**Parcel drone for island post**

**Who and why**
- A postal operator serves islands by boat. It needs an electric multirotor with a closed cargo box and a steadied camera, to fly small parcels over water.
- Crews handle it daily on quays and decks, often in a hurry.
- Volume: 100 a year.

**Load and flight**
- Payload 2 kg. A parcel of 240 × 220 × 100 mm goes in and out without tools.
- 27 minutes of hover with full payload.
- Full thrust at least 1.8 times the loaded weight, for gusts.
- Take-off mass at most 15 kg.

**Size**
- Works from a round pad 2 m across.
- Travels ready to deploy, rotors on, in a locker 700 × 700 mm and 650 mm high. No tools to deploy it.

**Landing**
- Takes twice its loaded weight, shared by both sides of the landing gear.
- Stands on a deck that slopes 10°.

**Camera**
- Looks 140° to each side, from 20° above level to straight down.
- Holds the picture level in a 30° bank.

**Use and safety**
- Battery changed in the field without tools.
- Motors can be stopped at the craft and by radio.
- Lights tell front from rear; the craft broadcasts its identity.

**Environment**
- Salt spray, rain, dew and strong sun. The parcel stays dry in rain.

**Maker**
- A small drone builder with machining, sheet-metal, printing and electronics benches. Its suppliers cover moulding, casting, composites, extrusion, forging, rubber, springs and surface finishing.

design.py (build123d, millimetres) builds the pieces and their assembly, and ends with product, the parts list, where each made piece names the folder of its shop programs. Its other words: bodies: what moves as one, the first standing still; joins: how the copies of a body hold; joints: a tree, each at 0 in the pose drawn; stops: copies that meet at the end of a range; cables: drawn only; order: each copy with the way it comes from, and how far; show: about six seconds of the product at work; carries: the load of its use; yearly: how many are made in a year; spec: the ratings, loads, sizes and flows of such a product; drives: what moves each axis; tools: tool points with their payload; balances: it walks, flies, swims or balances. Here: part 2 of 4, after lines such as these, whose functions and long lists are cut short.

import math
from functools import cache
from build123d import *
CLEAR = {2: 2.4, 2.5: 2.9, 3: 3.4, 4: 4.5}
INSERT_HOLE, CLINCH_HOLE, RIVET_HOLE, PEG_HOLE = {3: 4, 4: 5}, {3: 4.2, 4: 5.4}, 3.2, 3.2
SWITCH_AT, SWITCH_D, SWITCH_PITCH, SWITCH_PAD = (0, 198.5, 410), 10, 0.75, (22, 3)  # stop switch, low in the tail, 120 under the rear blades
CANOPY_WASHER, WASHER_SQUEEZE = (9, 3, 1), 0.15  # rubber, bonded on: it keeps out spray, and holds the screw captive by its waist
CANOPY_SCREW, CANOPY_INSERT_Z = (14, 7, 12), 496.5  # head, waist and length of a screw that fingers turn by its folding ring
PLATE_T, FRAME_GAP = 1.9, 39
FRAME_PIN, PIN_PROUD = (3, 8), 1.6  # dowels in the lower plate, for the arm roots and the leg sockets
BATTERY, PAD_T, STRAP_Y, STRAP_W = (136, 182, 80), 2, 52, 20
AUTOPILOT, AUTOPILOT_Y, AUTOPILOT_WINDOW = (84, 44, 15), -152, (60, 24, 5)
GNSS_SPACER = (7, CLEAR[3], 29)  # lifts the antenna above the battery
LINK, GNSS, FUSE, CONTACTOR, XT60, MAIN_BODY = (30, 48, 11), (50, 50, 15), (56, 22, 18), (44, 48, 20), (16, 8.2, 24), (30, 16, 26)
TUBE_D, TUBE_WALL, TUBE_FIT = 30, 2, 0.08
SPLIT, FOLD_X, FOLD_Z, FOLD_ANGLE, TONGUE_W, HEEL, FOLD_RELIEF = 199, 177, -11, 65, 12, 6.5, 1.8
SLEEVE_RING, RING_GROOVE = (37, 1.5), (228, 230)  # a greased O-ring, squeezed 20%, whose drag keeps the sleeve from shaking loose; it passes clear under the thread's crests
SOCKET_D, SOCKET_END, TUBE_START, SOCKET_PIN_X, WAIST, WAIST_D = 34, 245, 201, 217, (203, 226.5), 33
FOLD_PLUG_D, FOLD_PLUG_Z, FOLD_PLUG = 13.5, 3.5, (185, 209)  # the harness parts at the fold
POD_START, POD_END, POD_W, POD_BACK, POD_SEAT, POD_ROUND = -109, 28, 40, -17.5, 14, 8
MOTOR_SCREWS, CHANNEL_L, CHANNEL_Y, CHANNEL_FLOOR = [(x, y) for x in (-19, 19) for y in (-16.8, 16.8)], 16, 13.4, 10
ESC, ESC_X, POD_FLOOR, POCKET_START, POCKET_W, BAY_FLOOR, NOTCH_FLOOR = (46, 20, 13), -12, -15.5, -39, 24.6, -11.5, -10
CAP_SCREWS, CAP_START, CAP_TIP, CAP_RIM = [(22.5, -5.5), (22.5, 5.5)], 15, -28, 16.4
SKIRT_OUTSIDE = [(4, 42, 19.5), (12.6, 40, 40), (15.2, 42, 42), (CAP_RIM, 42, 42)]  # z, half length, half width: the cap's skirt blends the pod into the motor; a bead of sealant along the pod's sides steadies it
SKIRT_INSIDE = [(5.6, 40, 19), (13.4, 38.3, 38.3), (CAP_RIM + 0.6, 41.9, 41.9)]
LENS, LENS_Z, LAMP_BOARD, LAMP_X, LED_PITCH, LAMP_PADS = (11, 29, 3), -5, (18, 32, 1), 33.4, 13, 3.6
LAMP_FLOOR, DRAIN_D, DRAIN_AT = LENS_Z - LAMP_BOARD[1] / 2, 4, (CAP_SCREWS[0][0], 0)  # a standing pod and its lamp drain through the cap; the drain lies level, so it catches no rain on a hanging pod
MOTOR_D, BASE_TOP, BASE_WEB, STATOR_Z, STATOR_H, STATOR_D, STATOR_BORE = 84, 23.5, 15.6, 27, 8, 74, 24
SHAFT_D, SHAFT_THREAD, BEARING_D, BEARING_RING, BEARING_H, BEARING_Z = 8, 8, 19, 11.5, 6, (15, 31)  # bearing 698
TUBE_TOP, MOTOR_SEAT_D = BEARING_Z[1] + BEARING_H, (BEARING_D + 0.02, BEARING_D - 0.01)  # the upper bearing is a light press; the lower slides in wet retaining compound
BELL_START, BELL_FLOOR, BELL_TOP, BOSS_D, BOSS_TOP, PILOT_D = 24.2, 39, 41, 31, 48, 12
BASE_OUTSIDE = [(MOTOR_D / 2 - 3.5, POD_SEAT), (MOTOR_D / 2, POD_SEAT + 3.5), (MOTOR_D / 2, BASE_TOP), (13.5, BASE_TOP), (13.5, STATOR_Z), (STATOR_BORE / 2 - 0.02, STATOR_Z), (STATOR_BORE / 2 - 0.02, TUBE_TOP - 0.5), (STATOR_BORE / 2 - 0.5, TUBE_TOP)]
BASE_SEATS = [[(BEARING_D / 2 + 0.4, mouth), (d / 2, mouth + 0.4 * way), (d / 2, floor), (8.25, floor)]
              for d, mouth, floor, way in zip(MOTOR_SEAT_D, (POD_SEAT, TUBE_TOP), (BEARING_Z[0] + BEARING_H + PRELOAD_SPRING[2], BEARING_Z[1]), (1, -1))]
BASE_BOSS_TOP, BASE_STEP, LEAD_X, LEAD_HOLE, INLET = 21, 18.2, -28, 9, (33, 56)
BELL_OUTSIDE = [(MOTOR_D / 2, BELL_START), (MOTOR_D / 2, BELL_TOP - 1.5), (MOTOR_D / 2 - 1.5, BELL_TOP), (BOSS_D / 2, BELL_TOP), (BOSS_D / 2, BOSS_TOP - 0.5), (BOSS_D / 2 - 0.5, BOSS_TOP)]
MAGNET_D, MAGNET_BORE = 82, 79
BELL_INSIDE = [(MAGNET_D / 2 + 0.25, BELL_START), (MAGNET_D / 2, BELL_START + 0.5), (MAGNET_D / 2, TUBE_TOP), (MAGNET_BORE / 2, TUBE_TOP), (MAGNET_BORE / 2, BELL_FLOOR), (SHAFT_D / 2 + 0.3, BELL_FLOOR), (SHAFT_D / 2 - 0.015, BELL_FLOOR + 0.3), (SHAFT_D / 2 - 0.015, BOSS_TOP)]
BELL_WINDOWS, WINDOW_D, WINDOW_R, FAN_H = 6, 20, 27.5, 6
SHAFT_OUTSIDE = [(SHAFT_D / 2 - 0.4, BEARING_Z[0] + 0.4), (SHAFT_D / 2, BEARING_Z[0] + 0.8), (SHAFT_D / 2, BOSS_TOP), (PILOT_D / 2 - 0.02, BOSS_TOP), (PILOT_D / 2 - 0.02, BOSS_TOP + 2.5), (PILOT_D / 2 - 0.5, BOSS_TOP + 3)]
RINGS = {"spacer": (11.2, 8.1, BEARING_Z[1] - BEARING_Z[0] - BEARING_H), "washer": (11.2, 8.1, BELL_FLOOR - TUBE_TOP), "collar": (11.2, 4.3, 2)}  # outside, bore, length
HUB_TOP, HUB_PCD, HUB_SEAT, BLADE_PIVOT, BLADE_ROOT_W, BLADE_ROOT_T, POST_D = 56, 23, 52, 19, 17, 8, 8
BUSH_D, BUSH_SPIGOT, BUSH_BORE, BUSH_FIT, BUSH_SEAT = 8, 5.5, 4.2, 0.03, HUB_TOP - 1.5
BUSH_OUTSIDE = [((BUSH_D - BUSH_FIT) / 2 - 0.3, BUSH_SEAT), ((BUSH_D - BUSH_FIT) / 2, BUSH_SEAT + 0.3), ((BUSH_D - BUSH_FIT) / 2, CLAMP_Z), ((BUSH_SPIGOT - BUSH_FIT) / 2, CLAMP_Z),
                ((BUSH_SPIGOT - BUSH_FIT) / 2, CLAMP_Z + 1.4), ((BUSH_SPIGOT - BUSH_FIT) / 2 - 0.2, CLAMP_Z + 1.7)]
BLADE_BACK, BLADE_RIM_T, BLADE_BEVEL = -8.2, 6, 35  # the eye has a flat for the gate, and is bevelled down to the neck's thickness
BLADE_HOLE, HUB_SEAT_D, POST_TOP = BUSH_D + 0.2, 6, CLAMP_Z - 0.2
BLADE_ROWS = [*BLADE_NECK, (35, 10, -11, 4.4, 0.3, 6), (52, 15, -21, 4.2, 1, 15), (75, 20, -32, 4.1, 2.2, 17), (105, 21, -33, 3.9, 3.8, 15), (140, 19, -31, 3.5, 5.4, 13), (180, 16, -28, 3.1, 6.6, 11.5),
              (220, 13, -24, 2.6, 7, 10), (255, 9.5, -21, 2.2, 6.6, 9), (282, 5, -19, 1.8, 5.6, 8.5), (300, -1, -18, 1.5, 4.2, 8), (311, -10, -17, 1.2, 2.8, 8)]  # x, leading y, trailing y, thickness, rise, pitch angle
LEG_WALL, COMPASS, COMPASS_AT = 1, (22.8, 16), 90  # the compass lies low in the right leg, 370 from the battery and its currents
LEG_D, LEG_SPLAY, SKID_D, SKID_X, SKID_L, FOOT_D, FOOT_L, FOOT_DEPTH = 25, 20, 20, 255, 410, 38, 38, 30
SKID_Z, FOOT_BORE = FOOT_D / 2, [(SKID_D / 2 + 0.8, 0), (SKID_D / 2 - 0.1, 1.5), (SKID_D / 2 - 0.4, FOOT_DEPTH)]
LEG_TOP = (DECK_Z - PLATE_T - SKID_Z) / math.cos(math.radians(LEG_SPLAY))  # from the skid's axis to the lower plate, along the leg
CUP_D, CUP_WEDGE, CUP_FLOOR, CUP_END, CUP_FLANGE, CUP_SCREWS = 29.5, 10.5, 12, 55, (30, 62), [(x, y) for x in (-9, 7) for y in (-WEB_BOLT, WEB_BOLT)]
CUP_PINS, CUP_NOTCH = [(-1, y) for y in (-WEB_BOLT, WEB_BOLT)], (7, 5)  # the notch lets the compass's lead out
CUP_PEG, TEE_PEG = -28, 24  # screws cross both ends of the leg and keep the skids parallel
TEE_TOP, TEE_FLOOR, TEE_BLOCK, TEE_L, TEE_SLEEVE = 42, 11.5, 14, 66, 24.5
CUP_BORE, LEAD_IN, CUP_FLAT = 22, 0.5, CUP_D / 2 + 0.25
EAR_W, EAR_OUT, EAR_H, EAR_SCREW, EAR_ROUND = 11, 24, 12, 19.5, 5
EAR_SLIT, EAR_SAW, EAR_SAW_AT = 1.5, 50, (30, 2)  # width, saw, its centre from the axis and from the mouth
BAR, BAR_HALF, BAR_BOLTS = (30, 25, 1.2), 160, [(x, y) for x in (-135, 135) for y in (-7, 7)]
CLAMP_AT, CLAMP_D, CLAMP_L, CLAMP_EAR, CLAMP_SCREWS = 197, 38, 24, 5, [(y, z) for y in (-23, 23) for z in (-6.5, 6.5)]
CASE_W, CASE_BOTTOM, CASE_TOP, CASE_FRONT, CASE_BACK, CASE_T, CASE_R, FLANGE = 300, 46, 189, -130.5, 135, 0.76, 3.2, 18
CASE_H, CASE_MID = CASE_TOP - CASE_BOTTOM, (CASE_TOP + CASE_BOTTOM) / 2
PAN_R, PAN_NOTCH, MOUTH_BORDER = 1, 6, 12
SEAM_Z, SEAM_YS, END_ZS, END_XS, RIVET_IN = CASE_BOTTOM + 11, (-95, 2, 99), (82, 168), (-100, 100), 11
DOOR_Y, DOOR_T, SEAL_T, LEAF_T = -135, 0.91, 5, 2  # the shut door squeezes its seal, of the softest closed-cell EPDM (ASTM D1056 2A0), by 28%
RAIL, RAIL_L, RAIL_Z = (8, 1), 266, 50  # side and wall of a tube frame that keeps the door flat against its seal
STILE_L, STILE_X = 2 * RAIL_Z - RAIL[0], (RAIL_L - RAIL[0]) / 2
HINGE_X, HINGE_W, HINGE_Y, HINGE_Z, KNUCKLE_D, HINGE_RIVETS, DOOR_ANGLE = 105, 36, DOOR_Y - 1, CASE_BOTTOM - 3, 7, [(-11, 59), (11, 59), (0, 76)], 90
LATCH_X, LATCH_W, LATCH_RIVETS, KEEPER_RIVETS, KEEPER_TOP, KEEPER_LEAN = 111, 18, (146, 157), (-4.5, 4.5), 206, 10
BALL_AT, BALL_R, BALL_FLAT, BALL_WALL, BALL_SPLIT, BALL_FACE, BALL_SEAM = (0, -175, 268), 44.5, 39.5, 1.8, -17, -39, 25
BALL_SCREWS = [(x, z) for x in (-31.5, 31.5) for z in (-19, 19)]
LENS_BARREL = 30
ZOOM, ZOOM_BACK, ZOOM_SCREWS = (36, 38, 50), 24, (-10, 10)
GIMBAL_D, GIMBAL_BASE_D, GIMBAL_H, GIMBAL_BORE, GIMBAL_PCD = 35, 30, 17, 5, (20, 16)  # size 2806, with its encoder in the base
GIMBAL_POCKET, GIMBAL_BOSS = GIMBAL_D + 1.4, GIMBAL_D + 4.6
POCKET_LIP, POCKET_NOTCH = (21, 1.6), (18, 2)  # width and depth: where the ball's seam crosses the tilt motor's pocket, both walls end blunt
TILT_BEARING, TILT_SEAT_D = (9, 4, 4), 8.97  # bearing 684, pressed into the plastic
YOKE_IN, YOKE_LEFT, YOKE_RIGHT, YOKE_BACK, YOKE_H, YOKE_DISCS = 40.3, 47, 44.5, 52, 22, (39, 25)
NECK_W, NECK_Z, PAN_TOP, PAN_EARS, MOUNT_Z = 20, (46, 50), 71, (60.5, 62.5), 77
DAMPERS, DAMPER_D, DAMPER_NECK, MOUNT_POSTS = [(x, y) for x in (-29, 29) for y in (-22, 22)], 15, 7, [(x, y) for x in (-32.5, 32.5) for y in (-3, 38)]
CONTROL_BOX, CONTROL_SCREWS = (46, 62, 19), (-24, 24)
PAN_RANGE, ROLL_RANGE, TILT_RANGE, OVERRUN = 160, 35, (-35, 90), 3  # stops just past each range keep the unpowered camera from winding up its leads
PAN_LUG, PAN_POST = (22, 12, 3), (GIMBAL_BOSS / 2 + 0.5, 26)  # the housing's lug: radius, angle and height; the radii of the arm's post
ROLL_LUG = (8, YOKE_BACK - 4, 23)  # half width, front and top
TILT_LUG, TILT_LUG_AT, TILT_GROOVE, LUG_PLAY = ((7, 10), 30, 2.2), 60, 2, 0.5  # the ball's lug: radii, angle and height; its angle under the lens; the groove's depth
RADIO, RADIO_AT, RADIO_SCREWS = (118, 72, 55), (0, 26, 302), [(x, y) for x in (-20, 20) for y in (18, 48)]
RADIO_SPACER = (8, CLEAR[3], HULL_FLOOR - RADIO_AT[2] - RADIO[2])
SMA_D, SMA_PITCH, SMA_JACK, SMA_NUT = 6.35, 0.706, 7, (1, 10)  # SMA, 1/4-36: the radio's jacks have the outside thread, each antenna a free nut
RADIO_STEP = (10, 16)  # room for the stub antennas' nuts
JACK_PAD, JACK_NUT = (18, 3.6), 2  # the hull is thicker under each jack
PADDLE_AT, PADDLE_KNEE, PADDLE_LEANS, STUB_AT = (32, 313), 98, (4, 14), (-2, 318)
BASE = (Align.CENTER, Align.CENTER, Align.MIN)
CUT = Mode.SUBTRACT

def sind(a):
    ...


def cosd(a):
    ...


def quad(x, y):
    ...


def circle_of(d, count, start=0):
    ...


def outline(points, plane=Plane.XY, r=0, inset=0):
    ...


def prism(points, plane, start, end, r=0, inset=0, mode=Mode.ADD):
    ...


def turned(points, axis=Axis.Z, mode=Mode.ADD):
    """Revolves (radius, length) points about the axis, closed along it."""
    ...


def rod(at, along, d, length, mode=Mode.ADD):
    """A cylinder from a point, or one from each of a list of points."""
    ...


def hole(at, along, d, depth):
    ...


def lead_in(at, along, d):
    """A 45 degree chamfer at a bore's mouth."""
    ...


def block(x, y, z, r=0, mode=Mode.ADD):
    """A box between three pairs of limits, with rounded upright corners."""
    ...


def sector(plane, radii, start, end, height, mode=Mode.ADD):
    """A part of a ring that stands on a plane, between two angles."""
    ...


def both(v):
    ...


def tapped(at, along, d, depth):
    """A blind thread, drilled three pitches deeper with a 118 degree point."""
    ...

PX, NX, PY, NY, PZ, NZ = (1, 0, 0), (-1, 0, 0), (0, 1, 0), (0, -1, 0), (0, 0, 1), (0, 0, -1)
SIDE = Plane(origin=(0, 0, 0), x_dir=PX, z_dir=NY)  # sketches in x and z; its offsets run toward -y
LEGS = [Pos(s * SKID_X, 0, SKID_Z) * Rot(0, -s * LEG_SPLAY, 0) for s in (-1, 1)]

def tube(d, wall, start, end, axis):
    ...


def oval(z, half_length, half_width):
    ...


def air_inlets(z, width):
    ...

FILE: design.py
def make_pod_cap():
    half = POD_W / 2
    with BuildPart() as skirt:
        loft([oval(*row) for row in SKIRT_OUTSIDE], ruled=True)
        loft([oval(*row) for row in SKIRT_INSIDE], ruled=True, mode=CUT)
        block((-50, POD_END + 0.2), both(half + 0.2), (0, 20), mode=CUT)
        block((POD_END, 50), both(half - 1), (0, 20), mode=CUT)
        extrude(air_inlets(0, 5), POD_SEAT, mode=CUT)  # air and drains for the motor
    with BuildPart() as cap:
        prism([(CAP_START, POD_BACK), (POD_END + 0.2, POD_BACK), (POD_END + 0.2, CAP_RIM), (50, CAP_RIM), (50, CAP_TIP), (CAP_START + 5.5, CAP_TIP)], SIDE, -half, half)
        prism([(-half, 20), (-half, -14), (7 - half, CAP_TIP - 1), (half - 7, CAP_TIP - 1), (half, -14), (half, 20)], Plane.YZ, 0, 50, mode=Mode.INTERSECT)
        turned([(MOTOR_D / 2 - 4, CAP_TIP - 0.5), (MOTOR_D / 2 - 1, CAP_TIP + 2.5), (MOTOR_D / 2, CAP_TIP + 8), (MOTOR_D / 2, 20)], mode=Mode.INTERSECT)
        add(skirt.part)
        turned([(BASE_OUTSIDE[0][0] + 0.3, POD_SEAT - 0.2), (MOTOR_D / 2 + 0.5, BASE_OUTSIDE[1][1])], mode=CUT)
        for x, y in MOTOR_SCREWS[2:]:  # a key's way to the motor's screws
            block((x - 10, x + 3.6), (math.copysign(CHANNEL_Y, y), 2 * y), (CAP_TIP, POD_BACK + 1), 3, CUT)
        for x, y in CAP_SCREWS:
            hole((x, y, POD_BACK), NZ, 2.3, 8.2)
        block((POD_END + 0.2, LAMP_X + LAMP_BOARD[2]), both(LAMP_BOARD[0] / 2 + 0.3), (LAMP_FLOOR, POD_SEAT), mode=CUT)
        hole((LAMP_X - 2, 0, LAMP_FLOOR), NX, DRAIN_D, LAMP_X - CAP_START)
        hole((*DRAIN_AT, POD_BACK), NZ, CLEAR[3], POD_BACK - LAMP_FLOOR)
        block((LAMP_X, LAMP_X + 2.5), both(LENS[0] / 2 - 1), (LENS_Z, POD_SEAT), mode=CUT)
        for x, grow in ((LAMP_X, -2), (MOTOR_D / 2 - LENS[2], 0.4)):
            with BuildSketch(Plane.YZ.offset(x)):
                with Locations((0, LENS_Z)):
                    SlotOverall(LENS[1] + grow, LENS[0] + grow, rotation=90)
            extrude(amount=12, mode=CUT)
    return cap.part


def make_lamp_lens():
    with BuildPart() as lens:
        with BuildSketch():
            SlotOverall(LENS[1], LENS[0], rotation=90)
        extrude(amount=LENS[2])
    return lens.part


def make_lamp_board():
    with BuildPart() as board:
        Box(*LAMP_BOARD, align=BASE)
    return board.part


def make_motor_base():
    with BuildPart() as base:
        turned(BASE_OUTSIDE)
        for seat in BASE_SEATS:
            turned(seat, mode=CUT)
        hole((0, 0, POD_SEAT), PZ, 2 * BASE_SEATS[0][-1][0], 30)
        for floor, r, bosses in ((BASE_BOSS_TOP, MOTOR_D / 2 - 1.3, False), (BASE_STEP, MOTOR_D / 2 - 1.3, True), (BASE_WEB, MOTOR_D / 2 - 3.6, True)):
            with BuildSketch(Plane.XY.offset(floor)):
                Circle(r)
                Circle(BASE_OUTSIDE[3][0] + 0.5, mode=CUT)
                if bosses:
                    with Locations(*MOTOR_SCREWS):
                        Circle(3.5, mode=CUT)
            extrude(amount=BASE_TOP - floor, mode=CUT)
        extrude(air_inlets(POD_SEAT, 8), 3, mode=CUT)
        hole((LEAD_X, 0, POD_SEAT), PZ, LEAD_HOLE, 3)  # the way for the phase leads
        for x, y in MOTOR_SCREWS:
            hole((x, y, POD_SEAT), PZ, 3, 10)
    return base.part


def make_bell():
    with BuildPart() as bell:
        turned(BELL_OUTSIDE)
        turned(BELL_INSIDE, mode=CUT)
        for points, d in ((circle_of(2 * WINDOW_R, BELL_WINDOWS), WINDOW_D), (circle_of(HUB_PCD, 4, 45), 3)):
            for x, y in points:
                hole((x, y, BELL_FLOOR), PZ, d, 10)
    return bell.part


def make_motor_shaft():
    with BuildPart() as shaft:
        turned(SHAFT_OUTSIDE)
        tapped((0, 0, SHAFT_OUTSIDE[0][1]), PZ, 4, SHAFT_THREAD)
    return shaft.part


def ring(outside, bore, length):
    with BuildPart() as part:
        Cylinder(outside / 2, length, align=BASE)
        Cylinder(bore / 2, length, align=BASE, mode=CUT)
    return part.part


def make_bearing_spacer():
    return ring(*RINGS["spacer"])


def make_bell_washer():
    return ring(*RINGS["washer"])


def make_shaft_collar():
    return ring(*RINGS["collar"])


def make_radio_spacer():
    return ring(*RADIO_SPACER)


def make_receiver_spacer():
    return ring(*GNSS_SPACER)


def make_motor_fan():
    with BuildPart() as fan:
        rod((0, 0, BELL_TOP + FAN_H), NZ, MOTOR_D - 1, 1.4)
        rod((0, 0, BELL_TOP), PZ, BOSS_D + 3.4, FAN_H)
        with BuildSketch(Plane.XY.offset(BELL_TOP)):
            with PolarLocations(MOTOR_D / 2 - 9, 3 * BELL_WINDOWS, 10):
                Rectangle(13, 1.4)
        extrude(amount=FAN_H)
        hole((0, 0, BELL_TOP), PZ, BOSS_D + 0.3, 10)
    return fan.part


# ---------------------------------------------------------------- Propeller
def hub_outline(plane, lobe):
    with BuildSketch(plane) as shape:
        add(outline([(BLADE_PIVOT, 0), (0, BLADE_PIVOT + POST_D / 2 - lobe + 0.5), (-BLADE_PIVOT, 0), (0, lobe - BLADE_PIVOT - POST_D / 2 - 0.5)]))
        offset(amount=lobe)
    return shape.sketch


def make_prop_hub():
    with BuildPart() as hub:
        extrude(hub_outline(Plane.XY.offset(BOSS_TOP), 7), HUB_TOP - BOSS_TOP, dir=PZ)
        for s in (-1, 1):
            rod((0, s * BLADE_PIVOT, HUB_TOP), PZ, POST_D, POST_TOP - HUB_TOP)  # stops for the folded blades
            hole((s * BLADE_PIVOT, 0, BOSS_TOP), PZ, 4, 10)
            hole((s * BLADE_PIVOT, 0, BUSH_SEAT), PZ, BUSH_D, 10)
        hole((0, 0, BOSS_TOP), PZ, PILOT_D, 10)
        lead_in((0, 0, BOSS_TOP), PZ, PILOT_D)
        for x, y in circle_of(HUB_PCD, 4, 45):
            hole((x, y, BOSS_TOP), PZ, CLEAR[3], 10)
            hole((x, y, HUB_SEAT), PZ, HUB_SEAT_D, 10)
    return hub.part


def make_blade_clamp():
    with BuildPart() as clamp:
        extrude(hub_outline(Plane.XY, 7), PLATE_T, dir=PZ)
        hole((0, 0, 0), PZ, 22, PLATE_T)
        for x in both(BLADE_PIVOT):
            hole((x, 0, 0), PZ, BUSH_SPIGOT, PLATE_T)
    return clamp.part


def make_blade_bush():
    return bush(BUSH_OUTSIDE, BUSH_BORE)


def aerofoil(row, side):
    """The upper (1) or lower (-1) curve of a blade's section, from leading to trailing edge. The unpitched neck is a rounded bar."""
    x, lead, trail, thick, rise, pitch = row
    shaped, spots = min(pitch / 8, 1), []
    for k in range(11):
        u = (1 - cosd(18 * k)) / 2
        y = lead + (trail - lead) * u
        camber = (lead - trail) * 0.14 * u * (1 - u) * shaped
        depth = 0.55 + (thick / 2 - 0.55) * sind(18 * k) ** (0.25 + 0.5 * shaped) * (1 + (0.12 - 0.4 * u) * shaped) if 0 < k < 10 else 0
        spots.append(Vector(x, y, rise + (y - (lead + trail) / 2) * math.tan(math.radians(pitch)) + camber + side * depth))
    return Edge.make_spline(spots, parameters=list(range(11)))


@cache
def blade_root():
    with BuildPart() as root:
        with BuildSketch():
            Circle(BLADE_ROOT_W / 2)
        extrude(amount=BLADE_RIM_T / 2, taper=1.5)
        extrude(root.faces().sort_by(Axis.Z)[-1], (BLADE_ROOT_T - BLADE_RIM_T) / 2, taper=90 - BLADE_BEVEL)
        split(bisect_by=Plane.YZ.offset(BLADE_BACK))
        mirror(about=Plane.XY)
    return root.part


@cache
def make_blade_ccw():
    with BuildPart() as blade:
        add(Solid.make_loft([Wire([aerofoil(row, 1), aerofoil(row, -1)]) for row in BLADE_ROWS]))
        add(blade_root())
        hole((0, 0, -BLADE_ROOT_T / 2), PZ, BLADE_HOLE, BLADE_ROOT_T)
    return blade.part


def make_blade_cw():
    with BuildPart() as blade:
        mirror(make_blade_ccw(), Plane.XZ)
    return blade.part


# ---------------------------------------------------------------- Landing gear
def cup_section(z, side):
    """A leg clamp's round with its ear toward y = side."""
    with BuildSketch(Plane.XY.offset(z)) as section:
        Circle(CUP_D / 2)
        with Locations((0, side * EAR_OUT / 2)):
            Rectangle(EAR_W, EAR_OUT)
        fillet([v for v in section.vertices() if abs(abs(v.X) - EAR_W / 2) < 0.01 and abs(v.Y) < CUP_D / 2], EAR_ROUND)
    return section.sketch


def pinch_clamp(mouth, way, side):
    """Saw slit and screw hole of a leg clamp that opens at z = mouth."""
    with BuildSketch(Plane.YZ) as slit:
        with Locations((side * EAR_SAW_AT[0], mouth)):
            SlotCenterToCenter(2 * EAR_SAW_AT[1], EAR_SAW, rotation=90)
    extrude(slit.sketch, EAR_SLIT / 2, both=True, mode=CUT)
    lead_in((0, 0, mouth), (0, 0, -way), LEG_D + TUBE_FIT)
    for along, d in ((PX, CLEAR[3]), (NX, 3)):
        hole((0, side * EAR_SCREW, mouth - way * EAR_H / 2), along, d, EAR_W)


def make_leg_socket():
    """z runs up the leg from the frame's underside; +x is outboard."""
    seat = Plane(Rot(0, LEG_SPLAY, 0))
    with BuildPart() as cup:
        block(both(CUP_FLANGE[0] / 2), both(CUP_FLANGE[1] / 2), (-CUP_WEDGE, 8), 3)
        split(bisect_by=seat, keep=Keep.BOTTOM)
        extrude(cup_section(-CUP_END, 1), CUP_END - CUP_WEDGE, dir=PZ)
        prism([(CUP_FLAT, EAR_H - CUP_END), (40, EAR_H - CUP_END), (40, -CUP_WEDGE), (CUP_FLAT, -CUP_WEDGE)], Plane.YZ, -CUP_D / 2, CUP_D / 2, EAR_ROUND, mode=CUT)
        hole((0, 0, -CUP_FLOOR), NZ, LEG_D + TUBE_FIT, CUP_END)
        hole((0, 0, 10), NZ, CUP_BORE, CUP_END)
        pinch_clamp(-CUP_END, -1, 1)
        hole((0, 0, CUP_PEG), PX, CLEAR[3], CUP_D)
        hole((0, 0, CUP_PEG), NX, 3, CUP_D)
        hole([seat.from_local_coords(p) for p in CUP_SCREWS], -seat.z_dir, 3, 16)
        hole([seat.from_local_coords(p) for p in CUP_PINS], -seat.z_dir, FRAME_PIN[0] + 0.1, 16)
        prism([(x - CUP_D / 2, y) for x, y in quad(CUP_D / 2, CUP_NOTCH[0] / 2)], seat, -CUP_NOTCH[1], 1, mode=CUT)
    return cup.part


def make_tee():
    """z runs up the leg from the skid's axis."""
    with BuildPart() as tee:
        with BuildSketch(SIDE):
            Circle(CUP_FLAT)
            Rectangle(2 * CUP_FLAT, TEE_BLOCK, align=(Align.CENTER, Align.MIN))
            split(bisect_by=Plane.XZ.offset(-TEE_BLOCK), keep=Keep.TOP)
        extrude(amount=CUP_FLAT, both=True)
        rod((0, -TEE_L / 2, 0), PY, TEE_SLEEVE, TEE_L)
        extrude(cup_section(TEE_BLOCK, -1), TEE_TOP - TEE_BLOCK, dir=PZ)
        block(both(CUP_FLAT), (-TEE_L, -CUP_FLAT), (TEE_BLOCK, TEE_TOP - EAR_H), mode=CUT)
        hole((0, -TEE_L / 2, 0), PY, SKID_D + TUBE_FIT, TEE_L)
        for s in (-1, 1):
            lead_in((0, s * TEE_L / 2, 0), (0, -s, 0), SKID_D + TUBE_FIT)
        hole((0, 0, TEE_FLOOR), PZ, LEG_D + TUBE_FIT, TEE_TOP)
        pinch_clamp(TEE_TOP, 1, -1)
        hole((0, 0, 0), PX, CLEAR[3], CUP_D)  # a screw crosses the skid
        hole((0, 0, 0), NX, 3, CUP_D)
        hole((-CUP_D, 0, TEE_PEG), PX, 3, 2 * CUP_D)
    return tee.part


def make_leg():
    with BuildPart() as leg:
        add(tube(LEG_D, LEG_WALL, TEE_FLOOR, LEG_TOP - CUP_FLOOR, Axis.Z))
        hole([(-LEG_D, 0, z) for z in (TEE_PEG, LEG_TOP + CUP_PEG)], PX, PEG_HOLE, 2 * LEG_D)
    return leg.part


SKID_HALF = SKID_L / 2 - FOOT_L + FOOT_DEPTH


def make_skid():
    with BuildPart() as skid:
        add(tube(SKID_D, LEG_WALL, -SKID_HALF, SKID_HALF, Axis.Y))
        hole((-SKID_D, 0, 0), PX, PEG_HOLE, 2 * SKID_D)
    return skid.part


def make_foot():
    """z runs outward from the open end."""
    with BuildPart() as foot:
        Cylinder(FOOT_D / 2, FOOT_L, align=BASE)
        fillet(foot.edges().sort_by(Axis.Z)[-1], 7)
        fillet(foot.edges().sort_by(Axis.Z)[0], 3)
        with Locations((0, 0, 10), (0, 0, 20)):
            Torus(FOOT_D / 2 + 1, 2, mode=CUT)
        turned(FOOT_BORE, mode=CUT)
    return foot.part


# ---------------------------------------------------------------- Carrier
BAR_Z = CASE_TOP + BAR[1] / 2
CLAMPS = [LEGS[0] * Pos(0, 0, CLAMP_AT) * Rot(0, 0, 180), LEGS[1] * Pos(0, 0, CLAMP_AT)]  # +x outboard


def make_carrier_bar():
    with BuildPart() as bar:
        with BuildSketch(Plane.YZ):
            Rectangle(BAR[0], BAR[1])
            Rectangle(BAR[0] - 2 * BAR[2], BAR[1] - 2 * BAR[2], mode=CUT)
        extrude(amount=BAR_HALF, both=True)
        for x, y in BAR_BOLTS:
            hole((x, y, -BAR[1]), PZ, CLEAR[4], 2 * BAR[1])
    return bar.part


@cache
def make_carrier_cap():
    with BuildPart() as cap:
        with BuildSketch():
            Circle(CLAMP_D / 2)
            RectangleRounded(2 * CLAMP_EAR, 2 * CLAMP_SCREWS[-1][0] + 9, 1.5)
            Circle(LEG_D / 2, mode=CUT)
        extrude(amount=CLAMP_L / 2, both=True)
        split(bisect_by=Plane.YZ.offset(0.2), keep=Keep.TOP)  # the ears close solid as the ring grips the leg
        for y, z in CLAMP_SCREWS:
            hole((0, y, z), PX, CLEAR[3], CLAMP_EAR)
    return cap.part


def make_carrier_saddle():
    """Drawn in place on the right leg."""
    leg = Plane(CLAMPS[1])
    with BuildPart() as saddle:
        block((BAR_HALF, BAR_HALF + 25), both(BAR[0] / 2), (CASE_TOP, CASE_TOP + BAR[1]))
        split(bisect_by=Plane(leg.origin - leg.x_dir * 8, z_dir=leg.x_dir), keep=Keep.BOTTOM)
        hole(leg.origin - leg.z_dir * 40, leg.z_dir, LEG_D + 1, 80)
        with Locations(CLAMPS[1] * Rot(0, 0, 180)):
            add(make_carrier_cap())
        block((BAR_BOLTS[-1][0] - 8, BAR_HALF), both(BAR[0] / 2 - BAR[2] - 0.2), (CASE_TOP + BAR[2] + 0.1, CASE_TOP + BAR[1] - BAR[2] - 0.1), 1.5)
        block((BAR_BOLTS[-1][0] + 7, BAR_HALF - 3), both(9), (CASE_TOP, CASE_TOP + BAR[1]), 3, CUT)
        for x, y in BAR_BOLTS[2:]:
            hole((x, y, CASE_TOP), PZ, CLEAR[4], BAR[1])
    return saddle.part


def make_backing_plate():
    with BuildPart() as plate:
        block(both(8), both(40), (0, PLATE_T), 4)
        for _, y in BAR_BOLTS[2:]:
            hole((0, y, 0), PZ, CLINCH_HOLE[4], PLATE_T)
    return plate.part


# ---------------------------------------------------------------- Case
FLOOR_HALF = CASE_W / 2 - CASE_T
SHELL_EDGE = CASE_BOTTOM + CASE_R + CASE_T
FRONT_ROW, BACK_ROW = CASE_FRONT + RIVET_IN, CASE_BACK - RIVET_IN
SEAM_RIVETS = [(y, SEAM_Z) for y in SEAM_YS]
END_RIVETS = [(y, z) for y in (FRONT_ROW, BACK_ROW) for z in END_ZS]
KEEPER_XS = [s * LATCH_X + x for s in (-1, 1) for x in KEEPER_RIVETS]
LEAF_XS = [s * HINGE_X + x for s in (-1, 1) for x, _ in HINGE_RIVETS[:2]]
ROOF_RIVETS = [(x, FRONT_ROW) for x in KEEPER_XS] + [(x, BACK_ROW) for x in END_XS]
FLOOR_RIVETS = [(x, FRONT_ROW) for x in LEAF_XS] + [(x, BACK_ROW) for x in END_XS]
DOOR_RIVETS = [(s * HINGE_X + x, z) for s in (-1, 1) for x, z in HINGE_RIVETS] + [(x, z) for x in both(LATCH_X) for z in LATCH_RIVETS]
PAN_SIDE = (CASE_BOTTOM + FLANGE + 1, CASE_TOP - CASE_T - PAN_NOTCH)  # the z that an end pan's side flanges span


def channel(half, web, edge):
    """The section of a sheet bent to a U: outside half width, z of the web's outer face and of the two edges."""
    way = math.copysign(1, edge - web)
    with BuildSketch(SIDE.offset(-CASE_BACK)) as section:
        for inset, mode in ((0, Mode.ADD), (CASE_T, CUT)):
            with Locations((0, web + way * (inset + CASE_H))):
                RectangleRounded(2 * (half - inset), 2 * CASE_H, CASE_R + CASE_T - inset, mode=mode)
        with Locations((0, (web + edge) / 2)):
            Rectangle(CASE_W + 2, abs(edge - web), mode=Mode.INTERSECT)
    return section.sketch


def make_case_shell():
    with BuildPart() as shell:
        extrude(channel(CASE_W / 2, CASE_TOP, SHELL_EDGE), CASE_BACK - CASE_FRONT, dir=NY)
        for y, z in SEAM_RIVETS + END_RIVETS:
            hole((-CASE_W, y, z), PX, RIVET_HOLE, 2 * CASE_W)
        for points, d in ((ROOF_RIVETS, RIVET_HOLE), (BAR_BOLTS, CLEAR[4])):
            for x, y in points:
                hole((x, y, CASE_TOP), NZ, d, 2)
    return shell.part


def make_case_floor():
    with BuildPart() as floor:
        extrude(channel(FLOOR_HALF, CASE_BOTTOM, CASE_BOTTOM + FLANGE), CASE_BACK - CASE_FRONT, dir=NY)
        for y, z in SEAM_RIVETS:
            hole((-CASE_W, y, z), PX, RIVET_HOLE, 2 * CASE_W)
        for x, y in FLOOR_RIVETS:
            hole((x, y, CASE_BOTTOM), PZ, RIVET_HOLE, 2)
    return floor.part


def end_pan(roof_xs, floor_xs, window):
    """A pan in x and y, about the middle of the case's end, with its flanges toward +z."""
    half_x, half_y, bend = FLOOR_HALF, CASE_H / 2 - CASE_T, PAN_R + CASE_T
    low, high = (z - CASE_MID for z in PAN_SIDE)
    with BuildPart() as pan:
        block(both(half_x - bend - 0.5), both(half_y - bend - 0.5), (0, CASE_T), 2)
        for plane, half, span in ((SIDE, half_x, (-high, -low)), (Plane.YZ, half_y, both(half_x - PAN_NOTCH))):
            with BuildSketch(plane.offset(span[0])):
                for inset, mode in ((0, Mode.ADD), (CASE_T, CUT)):
                    with Locations((0, inset + FLANGE)):
                        RectangleRounded(2 * (half - inset), 2 * FLANGE, bend - inset, mode=mode)
                Rectangle(2 * half, FLANGE, align=(Align.CENTER, Align.MIN), mode=Mode.INTERSECT)
            extrude(amount=span[1] - span[0], dir=plane.z_dir)
        for z in END_ZS:
            hole((-CASE_W, z - CASE_MID, RIVET_IN), PX, RIVET_HOLE, 2 * CASE_W)
        for xs, way in ((roof_xs, PY), (floor_xs, NY)):
            for x in xs:
                hole((x, 0, RIVET_IN), way, RIVET_HOLE, CASE_H)
        if window:
            block(both(half_x - MOUTH_BORDER), both(half_y - MOUTH_BORDER), (0, CASE_T), 8, CUT)
    return pan.part


def make_case_mouth():
    return end_pan(KEEPER_XS, LEAF_XS, True)


def make_case_back():
    return end_pan(END_XS, END_XS, False)


def make_door():
    with BuildPart() as door:
        block(both(CASE_W / 2), both(CASE_H / 2 - 0.5), (0, DOOR_T), 5)
        for x, z in DOOR_RIVETS:
            hole((x, z - CASE_MID, 0), PZ, RIVET_HOLE, DOOR_T)
    return door.part


def door_tube(length):
    side, wall = RAIL
    with BuildPart() as rail:
        with BuildSketch(Plane.YZ):
            Rectangle(side, side)
            Rectangle(side - 2 * wall, side - 2 * wall, mode=CUT)
        extrude(amount=length / 2, both=True)
    return rail.part


def make_door_rail():
    return door_tube(RAIL_L)


def make_door_stile():
    return door_tube(STILE_L)


def make_door_seal():
    with BuildPart() as seal:
        block(both(CASE_W / 2 - 3), both(CASE_H / 2 - 3), (0, SEAL_T), 5)
        block(both(CASE_W / 2 - 9.5), both(CASE_H / 2 - 9.5), (0, SEAL_T), 3, CUT)
    return seal.part


def make_case_liner():
    with BuildPart() as liner:
        block(both(FLOOR_HALF - 10), (CASE_FRONT + FLANGE + 2, CASE_BACK - FLANGE - 2), (0, PAD_T), 6)
    return liner.part

# ---------------------------------------------------------------- Camera
STATOR_HOLES, ROTOR_HOLES = (circle_of(d, 3) for d in GIMBAL_PCD)
PAN_MOTOR = Plane((0, 0, PAN_TOP), x_dir=NY, z_dir=NZ)  # each from the stator's back toward the rotor
ROLL_MOTOR = Plane((0, YOKE_BACK + GIMBAL_H, 0), x_dir=NZ, z_dir=NY)
TILT_MOTOR = Plane((-YOKE_IN, 0, 0), x_dir=NY, z_dir=PX)
ROLL_ROTOR = Plane(ROLL_MOTOR.origin, x_dir=PX, z_dir=NY)
PAN_RIM, TILT_FLAT = Plane((0, 0, NECK_Z[1] + 0.8), x_dir=NY, z_dir=PZ), Plane((BALL_FLAT, 0, 0), x_dir=NY, z_dir=PX)  # the lugs' angles count from the front
BULKHEAD = GIMBAL_H - YOKE_IN  # where the tilt motor's rotor meets the ball
GRIP = 2  # plastic under the head of each motor screw
WIRE_WAY = 3


def motor_seat(motor, rotor, reach):
    """Three counterbored holes for a gimbal motor's stator or rotor."""
    face, way = (motor.offset(GIMBAL_H), motor.z_dir) if rotor else (motor, -motor.z_dir)
    for spot in ROTOR_HOLES if rotor else STATOR_HOLES:
        at = face.from_local_coords(spot)
        hole(at, way, CLEAR[2], GRIP)
        hole(at + way * GRIP, way, 4.4, reach)


def make_damper_plate():
    with BuildPart() as plate:
        block(both(38), (-33, 44), (0, PLATE_T), 8)
        for points, d in ((DAMPERS, DAMPER_NECK), (MOUNT_POSTS + [(0, y) for y in CONTROL_SCREWS], CLEAR[3]), ([(0, 0)], 30)):
            for x, y in points:
                hole((x, y, 0), PZ, d, PLATE_T)
    return plate.part


def make_pan_housing():
    with BuildPart() as housing:
        turned([(GIMBAL_BOSS / 2, PAN_RIM.origin.Z), (GIMBAL_BOSS / 2, PAN_TOP - 3.5), (GIMBAL_BASE_D / 2 + 2, PAN_TOP - 0.5), (GIMBAL_BASE_D / 2 + 2, PAN_TOP + 1), (GIMBAL_BASE_D / 2 + 1, PAN_TOP + GRIP)])
        with BuildSketch(Plane.XY.offset(PAN_EARS[0])):
            for x, y in DAMPERS[:2]:
                SlotCenterPoint((0, 0), (x, y), DAMPER_D + 1)
        extrude(amount=PAN_EARS[1] - PAN_EARS[0])
        sector(PAN_RIM, (GIMBAL_POCKET / 2 + 1, PAN_LUG[0]), *both(PAN_LUG[1] / 2), PAN_LUG[2])
        turned([(GIMBAL_POCKET / 2, NECK_Z[1]), (GIMBAL_POCKET / 2, PAN_TOP - 4.2), (GIMBAL_BASE_D / 2 + 0.2, PAN_TOP - 1.2), (GIMBAL_BASE_D / 2 + 0.2, PAN_TOP), (3, PAN_TOP), (3, PAN_TOP + 5)], mode=CUT)
        motor_seat(PAN_MOTOR, False, 2)
        for x, y in DAMPERS:
            hole((x, y, PAN_EARS[0]), PZ, DAMPER_NECK, 3)
    return housing.part


ROLL_BACK = YOKE_BACK + GIMBAL_H


def make_pan_arm():
    low, high = NECK_Z
    head = PAN_TOP - GIMBAL_H
    pan_stop, roll_stop = PAN_RANGE + OVERRUN + PAN_LUG[1] / 2, ROLL_RANGE + OVERRUN
    half, front, top = ROLL_LUG
    keel, flank = ((YOKE_H / 2 + x * sind(roll_stop)) / cosd(roll_stop) for x in (0, half))
    with BuildPart() as arm:
        prism([(0, low), (28, low), (YOKE_BACK + 4, 22), (YOKE_BACK + 4, 10), (ROLL_BACK + 6, 10), (ROLL_BACK + 6, 20), (36, high + 2), (24, high + 2), (22, high), (0, high)], Plane.YZ, -NECK_W / 2, NECK_W / 2)
        turned([(NECK_W / 2 + 1, low), (NECK_W / 2 + 1, high), (13, high + 2), (13, head)])
        turned([(GIMBAL_BOSS / 2, YOKE_BACK + 3), (GIMBAL_BOSS / 2, ROLL_BACK - 1), (GIMBAL_BASE_D / 2, ROLL_BACK + 7)], Axis.Y)
        sector(PAN_RIM.offset(-2), PAN_POST, pan_stop, 360 - pan_stop, PAN_LUG[2] + 2)
        prism([(0, keel), (half, flank), (half, top), (-half, top), (-half, flank)], SIDE, -YOKE_BACK - 5, -front)  # the yoke's back meets its flanks
        turned([(GIMBAL_POCKET / 2, front), (GIMBAL_POCKET / 2, ROLL_BACK - 3), (GIMBAL_BASE_D / 2 + 0.2, ROLL_BACK - 2), (GIMBAL_BASE_D / 2 + 0.2, ROLL_BACK)], Axis.Y, CUT)
        motor_seat(PAN_MOTOR, True, 14)
        motor_seat(ROLL_MOTOR, False, 8)
        prism([(-2, head + 1), (-2, low + 4), (1, low + 1.6), (30, low + 1.6), (ROLL_BACK + 2.5, 19), (ROLL_BACK + 2.5, 6), (ROLL_BACK - 1, 3), (ROLL_BACK - 1, -2), (ROLL_BACK + 10, -2), (ROLL_BACK + 10, head + 1)], Plane.YZ, -WIRE_WAY / 2, WIRE_WAY / 2, mode=CUT)
    return arm.part


def make_yoke():
    (inside, outside), spread, _ = TILT_LUG
    face, reach = TILT_FLAT.offset(YOKE_IN - BALL_FLAT), spread / 2 + OVERRUN
    inner = [(-YOKE_IN, 0), (-YOKE_IN, 25), (-19, YOKE_BACK - 6), (19, YOKE_BACK - 6), (YOKE_IN, 25), (YOKE_IN, 0)]
    with BuildPart() as yoke:
        prism(inner + [(YOKE_RIGHT, 0), (YOKE_RIGHT, 28), (21, YOKE_BACK), (-22, YOKE_BACK), (0.5 - YOKE_LEFT, 28), (0.5 - YOKE_LEFT, 0)], Plane.XY, -YOKE_H / 2, YOKE_H / 2)
        turned([(YOKE_DISCS[0] / 2 - 1, -YOKE_LEFT), (YOKE_DISCS[0] / 2, 1 - YOKE_LEFT), (YOKE_DISCS[0] / 2, -YOKE_IN)], Axis.X)
        turned([(YOKE_DISCS[1] / 2, YOKE_IN), (YOKE_DISCS[1] / 2, YOKE_RIGHT)], Axis.X)
        rod((0, YOKE_BACK, 0), NY, GIMBAL_BASE_D - 2, 6)
        motor_seat(ROLL_ROTOR, True, 5)
        motor_seat(TILT_MOTOR, False, 8)
        prism([(-38, -2), (-42, -2), (-45.2, 3), (-45.2, 24), (-20, YOKE_BACK - 2.6), (-6, YOKE_BACK - 2.6), (-3, YOKE_BACK + 1), (2, YOKE_BACK + 1), (2, 40)], Plane.XY, -WIRE_WAY / 2, WIRE_WAY / 2, mode=CUT)
        hole((YOKE_IN, 0, 0), PX, 4, 6)
        sector(face, (inside - LUG_PLAY, outside + LUG_PLAY), TILT_LUG_AT + TILT_RANGE[0] - reach, TILT_LUG_AT + TILT_RANGE[1] + reach, TILT_GROOVE, CUT)
        sector(face, (inside, YOKE_DISCS[1] / 2 + 1), TILT_LUG_AT - reach, TILT_LUG_AT + reach, TILT_GROOVE, CUT)  # the lug's way in
    return yoke.part


def ball_slice(inset, start, end):
    """The ball, flattened at its pivots, between two values of y."""
    with BuildPart() as form:
        with BuildSketch():
            Circle(BALL_R - inset)
            add(outline([(0, start), (0, end), (-60, end), (-60, start)]), mode=Mode.INTERSECT)
        revolve(axis=Axis.Y)
        with Locations(Rot(0, 90, 0)):
            Cylinder(60, 2 * (BALL_FLAT - inset), mode=Mode.INTERSECT)
    return form.part


def make_ball_front():
    spots = lambda y: [(x, y, z) for x, z in BALL_SCREWS]
    with BuildPart() as room:
        add(ball_slice(BALL_WALL, BALL_FACE + 5.5, BALL_SPLIT + 1))
        hole(spots(-50), PY, 7.4, 50)
        hole((-50, 0, 0), PX, GIMBAL_BOSS, 50 + BULKHEAD + GRIP)
        block((-50, BULKHEAD + GRIP), (BALL_SPLIT - POCKET_LIP[1], 0), both(POCKET_LIP[0] / 2), mode=CUT)
    with BuildPart() as front:
        add(ball_slice(0, BALL_FACE, BALL_SPLIT))
        add(room.part, mode=CUT)
        with Locations(*[Pos(x, 0, 0) * Rot(0, 90, 0) for x in both(BALL_SEAM)]):
            Torus(math.sqrt(BALL_R**2 - BALL_SEAM**2), 0.6, mode=CUT)
        turned([(20.5, BALL_FACE), (19, BALL_FACE + 1.2), (17.5, BALL_FACE + 1.2), (LENS_BARREL / 2 + 0.2, BALL_FACE + 2.2), (LENS_BARREL / 2 + 0.2, BALL_FACE + 6)], Axis.Y, CUT)
        hole((BULKHEAD + 0.5, 0, 0), NX, GIMBAL_POCKET, 30)
        hole(spots(BALL_SPLIT - GRIP), NY, 4.8, 20)
        hole(spots(BALL_SPLIT), NY, 2.5, GRIP)
    return front.part


def make_ball_rear():
    spots = [(x, BALL_SPLIT - 1, z) for x, z in BALL_SCREWS]
    radii, spread, height = TILT_LUG
    with BuildPart() as room:
        add(ball_slice(BALL_WALL, BALL_SPLIT - 1, 50))
        hole((-50, 0, 0), PX, GIMBAL_BOSS, 50 + BULKHEAD + GRIP)
        hole((BALL_FLAT, 0, 0), NX, 13, 6)
        hole(spots, PY, 7.4, 11)
        hole([(0, ZOOM_BACK, z) for z in ZOOM_SCREWS], PY, 8, 30)
    with BuildPart() as rear:
        add(ball_slice(0, BALL_SPLIT, 50))
        add(room.part, mode=CUT)
        turned([(GIMBAL_POCKET / 2, -50), (GIMBAL_POCKET / 2, BULKHEAD), (2.5, BULKHEAD), (2.5, BULKHEAD + 3)], Axis.X, CUT)
        block((-50, BULKHEAD), (BALL_SPLIT, BALL_SPLIT + POCKET_NOTCH[1]), both(POCKET_NOTCH[0] / 2), mode=CUT)
        sector(TILT_FLAT, radii, TILT_LUG_AT - spread / 2, TILT_LUG_AT + spread / 2, height)
        motor_seat(TILT_MOTOR, True, 70)  # the counterbores run on through the far side, for the driver
        turned([(3.5, BALL_FLAT - 7), (3.5, BALL_FLAT - TILT_BEARING[2]), (TILT_SEAT_D / 2, BALL_FLAT - TILT_BEARING[2]), (TILT_SEAT_D / 2, BALL_FLAT + 1)], Axis.X, CUT)
        hole(spots, PY, 1.7, 8)
        hole([(0, ZOOM_BACK, z) for z in ZOOM_SCREWS], PY, CLEAR[2], GRIP)
        hole([(0, ZOOM_BACK + GRIP, z) for z in ZOOM_SCREWS], PY, 4.4, 30)
    return rear.part


# ---------------------------------------------------------------- Bought parts
def hexagon(flats, start, end, mode=Mode.ADD):
    prism(circle_of(flats / cosd(30), 6), Plane.XY, start, end, mode=mode)


@cache
def cap_screw(d, length):
    head, key = {2: (3.8, 1.5), 2.5: (4.5, 2), 3: (5.5, 2.5), 4: (7, 3)}[d]
    with BuildPart() as screw:
        turned([(d / 2, -length), (d / 2, 0), (head / 2, 0), (head / 2, d)])
        hexagon(key, 0.45 * d, d, CUT)
    return screw.part


@cache
def button_screw(d, length):
    head, key = {3: (5.7, 2), 4: (7.6, 2.5)}[d]
    with BuildPart() as screw:
        turned([(d / 2, -length), (d / 2, 0), (head / 2, 0), (head / 2, 0.1 * d), (0.36 * head, 0.4 * d), (0.22 * head, 0.55 * d)])
        hexagon(key, 0.2 * d, d, CUT)
    return screw.part


def tapping_screw(d, length):
    with BuildPart() as screw:
        turned([(0.1 * d, -length), (d / 2, 0.8 * d - length), (d / 2, 0), (0.95 * d, 0), (0.95 * d, 0.48 * d), (0.62 * d, 0.83 * d)])
    return screw.part


def lock_nut():
    with BuildPart() as nut:
        hexagon(5.5, 0, 2.4)
        turned([(2.6, 2.4), (2.2, 4)])
        hole((0, 0, 0), PZ, 3, 4)
    return nut.part


def clinch_nut(d):
    body, height = {3: (6.3, 1.5), 4: (7.9, 2)}[d]
    return bush([(CLINCH_HOLE[d] / 2, -0.9), (CLINCH_HOLE[d] / 2, 0), (body / 2, 0), (body / 2, height)], d)


def heat_insert(d, length):
    return bush([(INSERT_HOLE[d] / 2, -length), (INSERT_HOLE[d] / 2, 0)], d)


def make_canopy_screw():
    head, waist, length = CANOPY_SCREW
    with BuildPart() as screw:
        turned([(2, -length), (2, -waist), (CANOPY_WASHER[1] / 2, -waist), (CANOPY_WASHER[1] / 2, 0), (head / 2, 0), (head / 2, 2.2), (head / 2 - 0.5, 2.7)])
        with BuildSketch(Plane.XY.offset(1)):  # the ring lies folded in the head
            SlotArc(CenterArc((0, 0), head / 2 - 2.5, 0, 180, mode=Mode.PRIVATE), 1.2)
        extrude(amount=2, mode=CUT)
    return screw.part


def make_tee_screw():
    with BuildPart() as screw:
        turned([(1.5, -30), (1.5, 0), (3, 0), (3, 5), (6, 5), (6, 7.2), (5.7, 7.5)])
    return screw.part


def rivet(grip):
    with BuildPart() as part:
        turned([(0.8, -grip - 1.8), (2, -grip - 1.1), (2.6, -grip), (1.5, -grip), (1.5, 0), (2.6, 0), (2, 1.1), (0.8, 1.8)])
    return part.part


def dowel(d, length):
    with BuildPart() as pin:
        turned([(0.4 * d, 0), (d / 2, 0.1 * d), (d / 2, length - 0.1 * d), (0.4 * d, length)])
    return pin.part


def bush(points, bore):
    with BuildPart() as part:
        turned(points)
        hole((0, 0, points[0][1]), PZ, bore, points[-1][1] - points[0][1])
    return part.part


def grommet(hole_d, wall, bore):
    lip = hole_d / 2 + 2
    return bush([(lip - 1.5, -wall / 2 - 2), (lip, -wall / 2), (hole_d / 2, -wall / 2), (hole_d / 2, wall / 2), (lip, wall / 2), (lip - 1.5, wall / 2 + 2)], bore)


def edging(length, width, r):
    """A rubber channel laid round a window of a frame plate, whose underside is z = 0."""
    with BuildPart() as strip:
        block(both(length / 2 + 2), both(width / 2 + 2), (-0.8, PLATE_T + 0.8), r + 2)
        block(both(length), both(width), (0, PLATE_T), mode=CUT)
        block(both(length / 2), both(width / 2), (0, PLATE_T), r)
        block(both(length / 2 - 0.8), both(width / 2 - 0.8), (-0.8, PLATE_T + 0.8), r - 0.8, CUT)
    return strip.part


def make_cable_tie():
    with BuildPart() as tie:
        Cylinder(5.5, 2.5, align=BASE)
        block((5, 9), both(2.2), (0, 4), 0.5)
        hole((0, 0, 0), PZ, 9, 4)
    return tie.part


def make_sleeve_ring():
    with BuildPart() as cord:
        Torus((SLEEVE_RING[0] + SLEEVE_RING[1]) / 2, SLEEVE_RING[1] / 2)
    return cord.part


def make_fold_socket():
    with BuildPart() as socket:
        turned([(FOLD_PLUG_D / 2 - 0.05, SPLIT), (FOLD_PLUG_D / 2 - 0.05, TUBE_START), (FOLD_PLUG_D / 2 + 1.5, TUBE_START), (FOLD_PLUG_D / 2 + 1.5, TUBE_START + 1.5),
                (FOLD_PLUG_D / 2, TUBE_START + 1.5), (FOLD_PLUG_D / 2, FOLD_PLUG[1])], Axis.X)
        hole((SPLIT, 0, 0), PX, FOLD_PLUG_D - 2.5, 7)
    return socket.part


def make_fold_plug():
    with BuildPart() as plug:
        turned([(FOLD_PLUG_D / 2 - 0.8, FOLD_PLUG[0]), (FOLD_PLUG_D / 2 - 0.25, FOLD_PLUG[0] + 2), (FOLD_PLUG_D / 2 - 0.25, SPLIT), (FOLD_PLUG_D / 2 - 1.23, SPLIT), (FOLD_PLUG_D / 2 - 1.23, SPLIT + 7)], Axis.X)
    return plug.part


def make_main_plug():
    """The soldered socket, and above it the plug, whose leads leave aft."""
    width, length, height = MAIN_BODY
    with BuildPart() as plug:
        block(both(width / 2 - 1), both(length / 2 - 2), (0, 9), 3)
        block(both(width / 2), both(length / 2), (9, height), 3)
    return plug.part


def make_stator():
    with BuildPart() as stator:
        with BuildSketch(Plane.XY.offset(STATOR_Z)):
            Circle(STATOR_D / 2)
            Circle(STATOR_D / 2 - 1.5, mode=CUT)
            with PolarLocations(STATOR_D / 2, 24, 7.5):
                Rectangle(5, 2, mode=CUT)
            with PolarLocations(30, 24):
                Rectangle(12, 3.4)
            Circle(25)
            Circle(STATOR_BORE / 2, mode=CUT)
            with PolarLocations(18, 6, 30):
                Circle(4.5, mode=CUT)
        extrude(amount=STATOR_H)
    return stator.part


def make_winding():
    with BuildPart() as winding:
        with BuildSketch(Plane.XY.offset(STATOR_Z - 2.5)):
            with PolarLocations(30.2, 24):
                Trapezoid(7.8, 9.6, 86, rotation=90)
        extrude(amount=STATOR_H + 5)
        with BuildSketch(Plane.XY.offset(STATOR_Z)):
            with PolarLocations(30, 24):
                Rectangle(12, 3.4)
        extrude(amount=STATOR_H, mode=CUT)
        with BuildSketch(Plane.XY.offset(STATOR_Z - 3)):  # the ring of links between the coils
            Circle(28)
            Circle(24, mode=CUT)
        extrude(amount=2)
    return winding.part


def make_magnet_ring():
    with BuildPart() as magnets:
        with BuildSketch(Plane.XY.offset(TUBE_TOP - 11)):
            Circle(MAGNET_D / 2 - 0.03)
            Circle(MAGNET_BORE / 2 - 0.1, mode=CUT)
            with PolarLocations(STATOR_D / 2 + 1.6, 28):
                Rectangle(2.2, 7)
        extrude(amount=11)
    return magnets.part


def make_speed_controller():
    with BuildPart() as esc:
        block(both(ESC[0] / 2), both(ESC[1] / 2), (0, 2), 2)  # heat spreader
        with Locations((5, 0, 2)), GridLocations(9, 9, 3, 2):
            Box(6, 5, 1, align=BASE)
        block(both(ESC[0] / 2), both(ESC[1] / 2), (3, 4.6), 2)
        for y in both(4.6):
            rod((4, y, 8.6), PX, 8.4, 18)
        block((-6, 1), both(3.5), (4.6, 5.8))
        block((-ESC[0] / 2, 6 - ESC[0] / 2), both(8), (4.6, ESC[2]))  # supply and signal socket
        block((-14, -9), both(7), (4.6, 9))  # phase socket
    return esc.part


def make_battery():
    with BuildPart() as pack:
        block(both(BATTERY[0] / 2), both(BATTERY[1] / 2), (0, BATTERY[2]), 14)
        chamfer(pack.edges().group_by(Axis.Z)[-1], 3)
        for x in both(22):  # grip
            block((x - 12, x + 12), both(30), (BATTERY[2] - 6, BATTERY[2]), 5, CUT)
        block(both(13), (BATTERY[1] / 2 - 10, BATTERY[1] / 2), (52, 64), mode=CUT)
    return pack.part


def make_strap():
    x, top, bottom = BATTERY[0] / 2, PAD_T + BATTERY[2], -PLATE_T
    with BuildPart() as strap:
        for t, mode in ((1.2, Mode.ADD), (0, CUT)):
            prism([(-x - t, bottom - t), (x + t, bottom - t), (x + t, top - 3 + t / 2), (x - 3 + t / 2, top + t), (3 - x - t / 2, top + t), (-x - t, top - 3 + t / 2)], SIDE, -STRAP_W / 2, STRAP_W / 2, mode=mode)
        block((10, 30), both(STRAP_W / 2 + 2), (top + 1.2, top + 4), 3)
    return strap.part


def module(size, r, holes=()):
    """A cased unit standing on z = 0, with M3 threads in its underside."""
    with BuildPart() as unit:
        block(both(size[0] / 2), both(size[1] / 2), (0, size[2]), r)
        chamfer(unit.edges().group_by(Axis.Z)[-1], min(r / 2, 2))
        for x, y in holes:
            hole((x, y, 0), PZ, 3, 6)
    return unit.part


def make_compass():
    d, length = COMPASS
    with BuildPart() as puck:
        turned([(d / 2 - 1, 0), (d / 2, 1), (d / 2, length - 1), (d / 2 - 1, length)])
    return puck.part


def make_autopilot():
    with BuildPart() as unit:
        add(module(AUTOPILOT, 4))
        block(both(19), both(19), (AUTOPILOT[2], AUTOPILOT[2] + 10), 3)  # damped inertial unit
        with Locations((0, 0, AUTOPILOT[2])), GridLocations(60, 11, 2, 3):
            Box(12, 5, 3, align=BASE)
    return unit.part


STUB_X = RADIO[0] / 2 - RADIO_STEP[0]
RADIO_JACKS = [((s * x, y - RADIO_AT[1], z - RADIO_AT[2]), (s, 0, 0)) for x, (y, z) in ((RADIO[0] / 2, PADDLE_AT), (STUB_X, STUB_AT)) for s in (-1, 1)]
SMA_FERRULE = [(3, SMA_JACK), (3, SMA_NUT[1] - 1.5), (2.2, SMA_NUT[1] - 1.5), (2.2, SMA_NUT[1] + 0.2)]


def make_radio():
    with BuildPart() as radio:
        Box(*RADIO, align=BASE)
        fillet(radio.edges().filter_by(Axis.Y), 2)
        with Locations((0, 0, 0)), GridLocations(10, 1, 10, 1):  # cooling grooves
            Box(4, RADIO[1] - 12, 3, align=BASE, mode=CUT)
        for x, y in RADIO_SCREWS:
            hole((x, y - RADIO_AT[1], RADIO[2]), NZ, 3, 7)
        for s in (-1, 1):
            block(sorted((s * STUB_X, s * RADIO[0])), (-RADIO[1], RADIO_STEP[1] - RADIO[1] / 2), (0, RADIO[2]), mode=CUT)
        for start, along in RADIO_JACKS:
            rod(start, along, SMA_D, SMA_JACK)
        block((-RADIO[0] / 2, 6 - RADIO[0] / 2), (-19, -7), (18, 28), mode=CUT)
    return radio.part


def make_radio_plug():
    with BuildPart() as plug:
        block((0, 6), both(6), both(5.02))
        block((-24, 0), both(7), both(9.5), 3)
    return plug.part


def coupling_nut(flats):
    start, end = SMA_NUT
    with BuildPart() as nut:
        prism(circle_of(flats / cosd(30), 6), Plane.YZ, start, end)
        turned([(SMA_D / 2, start), (SMA_D / 2, end - 1.5), (2.3, end - 1.5), (2.3, end)], Axis.X, CUT)
    return nut.part


def make_paddle_antenna(lean):
    knee = PADDLE_KNEE - RADIO[0] / 2
    with BuildPart() as paddle:
        turned([(4, -34), (6, -30), (6, 4), (4, 8)])
        with BuildSketch(SIDE) as flat:
            Polygon((-5, -26), (5, -26), (9, -34), (10, -118), (-10, -118), (-9, -34), align=None)
            fillet(flat.vertices().group_by(Axis.Y)[0], 6)
        extrude(amount=3, both=True)
    with BuildPart() as antenna:
        turned(SMA_FERRULE + [(6.5, SMA_NUT[1] + 0.2), (8, SMA_NUT[1] + 1.7), (8, knee - 10), (5, knee - 7), (5, knee)], Axis.X)
        with Locations(Pos(knee, 0, 0) * Rot(0, -lean, 0)):
            add(paddle.part)
    return antenna.part


def make_stub_antenna():
    with BuildPart() as antenna:
        turned(SMA_FERRULE + [(3.8, SMA_NUT[1] + 0.2), (3.8, SMA_NUT[1] + 4)], Axis.X)
        with Locations((SMA_NUT[1] + 4.7, 0, -1)):
            Cylinder(4.2, 44)
        fillet(antenna.edges().group_by(Axis.Z)[0] + antenna.edges().group_by(Axis.Z)[-1], 2)
    return antenna.part


def make_rod_antenna(length):
    with BuildPart() as antenna:
        turned([(4, -length), (6.3, 2.5 - length), (7.3, -40), (7.3, -22), (5.5, -19), (5.5, 0)])
        hole((0, 0, 0), NZ, SMA_D, 8)
    return antenna.part


def make_antenna_jack():
    with BuildPart() as jack:
        turned([(SMA_D / 2, -JACK_NUT - 6), (SMA_D / 2, JACK_PAD[1]), (2.2, JACK_PAD[1]), (2.2, 12)])
        hexagon(8, JACK_PAD[1], JACK_PAD[1] + 2.5)
    return jack.part


def make_switch():
    with BuildPart() as switch:
        turned([(4.2, -15), (4.2, -9), (SWITCH_D / 2, -9), (SWITCH_D / 2, 0), (7, 0), (6, 2), (4, 2), (3.6, 3.5)])
        for x in both(2):
            block((x - 0.3, x + 0.3), both(1.2), (-19, -15))
    return switch.part


def panel_nut(flats, d, height):
    with BuildPart() as nut:
        hexagon(flats, 0, height)
        hole((0, 0, 0), PZ, d, height)
    return nut.part


def make_battery_plug():
    with BuildPart() as plug:
        block(both(13), (-10, 0), both(6.02))
        block(both(15), (0, 20), both(8), 3)
    return plug.part


def make_damper():
    low, high = PAN_EARS[1], MOUNT_Z - PLATE_T
    neck, belly_r = DAMPER_NECK / 2, DAMPER_D / 2
    return bush([(4, PAN_EARS[0] - 1.5), (5, PAN_EARS[0]), (neck, PAN_EARS[0]), (neck, low), (5.5, low), (belly_r, low + 3.5), (belly_r, high - 3.5), (5.5, high), (neck, high), (neck, MOUNT_Z), (5, MOUNT_Z), (4, MOUNT_Z + 1.5)], 4)


def make_gimbal_stator():
    with BuildPart() as stator:
        turned([(GIMBAL_BASE_D / 2, 0), (GIMBAL_BASE_D / 2, 4), (5.5, 4), (5.5, 12.8)])
        with Locations((0, 0, 5.5)), PolarLocations(9.5, 12):  # the stack, 28 across and 6 high
            Box(9, 2.4, 6, align=BASE)
        hole((0, 0, 0), PZ, GIMBAL_BORE + 2.1, 13)
        for x, y in STATOR_HOLES:
            hole((x, y, 0), PZ, 2, 4)
    return stator.part


def make_gimbal_rotor():
    with BuildPart() as rotor:
        turned([(GIMBAL_BORE / 2 + 1, 0.5), (GIMBAL_BORE / 2 + 1, 12.9), (14.4, 12.9), (14.4, 4.4), (GIMBAL_D / 2, 4.4), (GIMBAL_D / 2, GIMBAL_H)])
        hole((0, 0, 0), PZ, GIMBAL_BORE, GIMBAL_H)
        for x, y in ROTOR_HOLES:
            hole((x, y, GIMBAL_H), NZ, 2, 3.7)
    return rotor.part


def make_zoom_camera():
    with BuildPart() as camera:
        block(both(ZOOM[0] / 2), (ZOOM_BACK - ZOOM[2], ZOOM_BACK), both(ZOOM[1] / 2), 2)
        turned([(r, BALL_FACE + depth) for r, depth in ((0, 4), (4, 4.4), (7, 5.6), (9, 5.6), (9, 4.2), (12, 4.2), (13, 2.6), (LENS_BARREL / 2, 2.6))] + [(LENS_BARREL / 2, ZOOM_BACK - ZOOM[2])], Axis.Y)
        for z in ZOOM_SCREWS:
            hole((0, ZOOM_BACK, z), NY, 2, 5)
    return camera.part
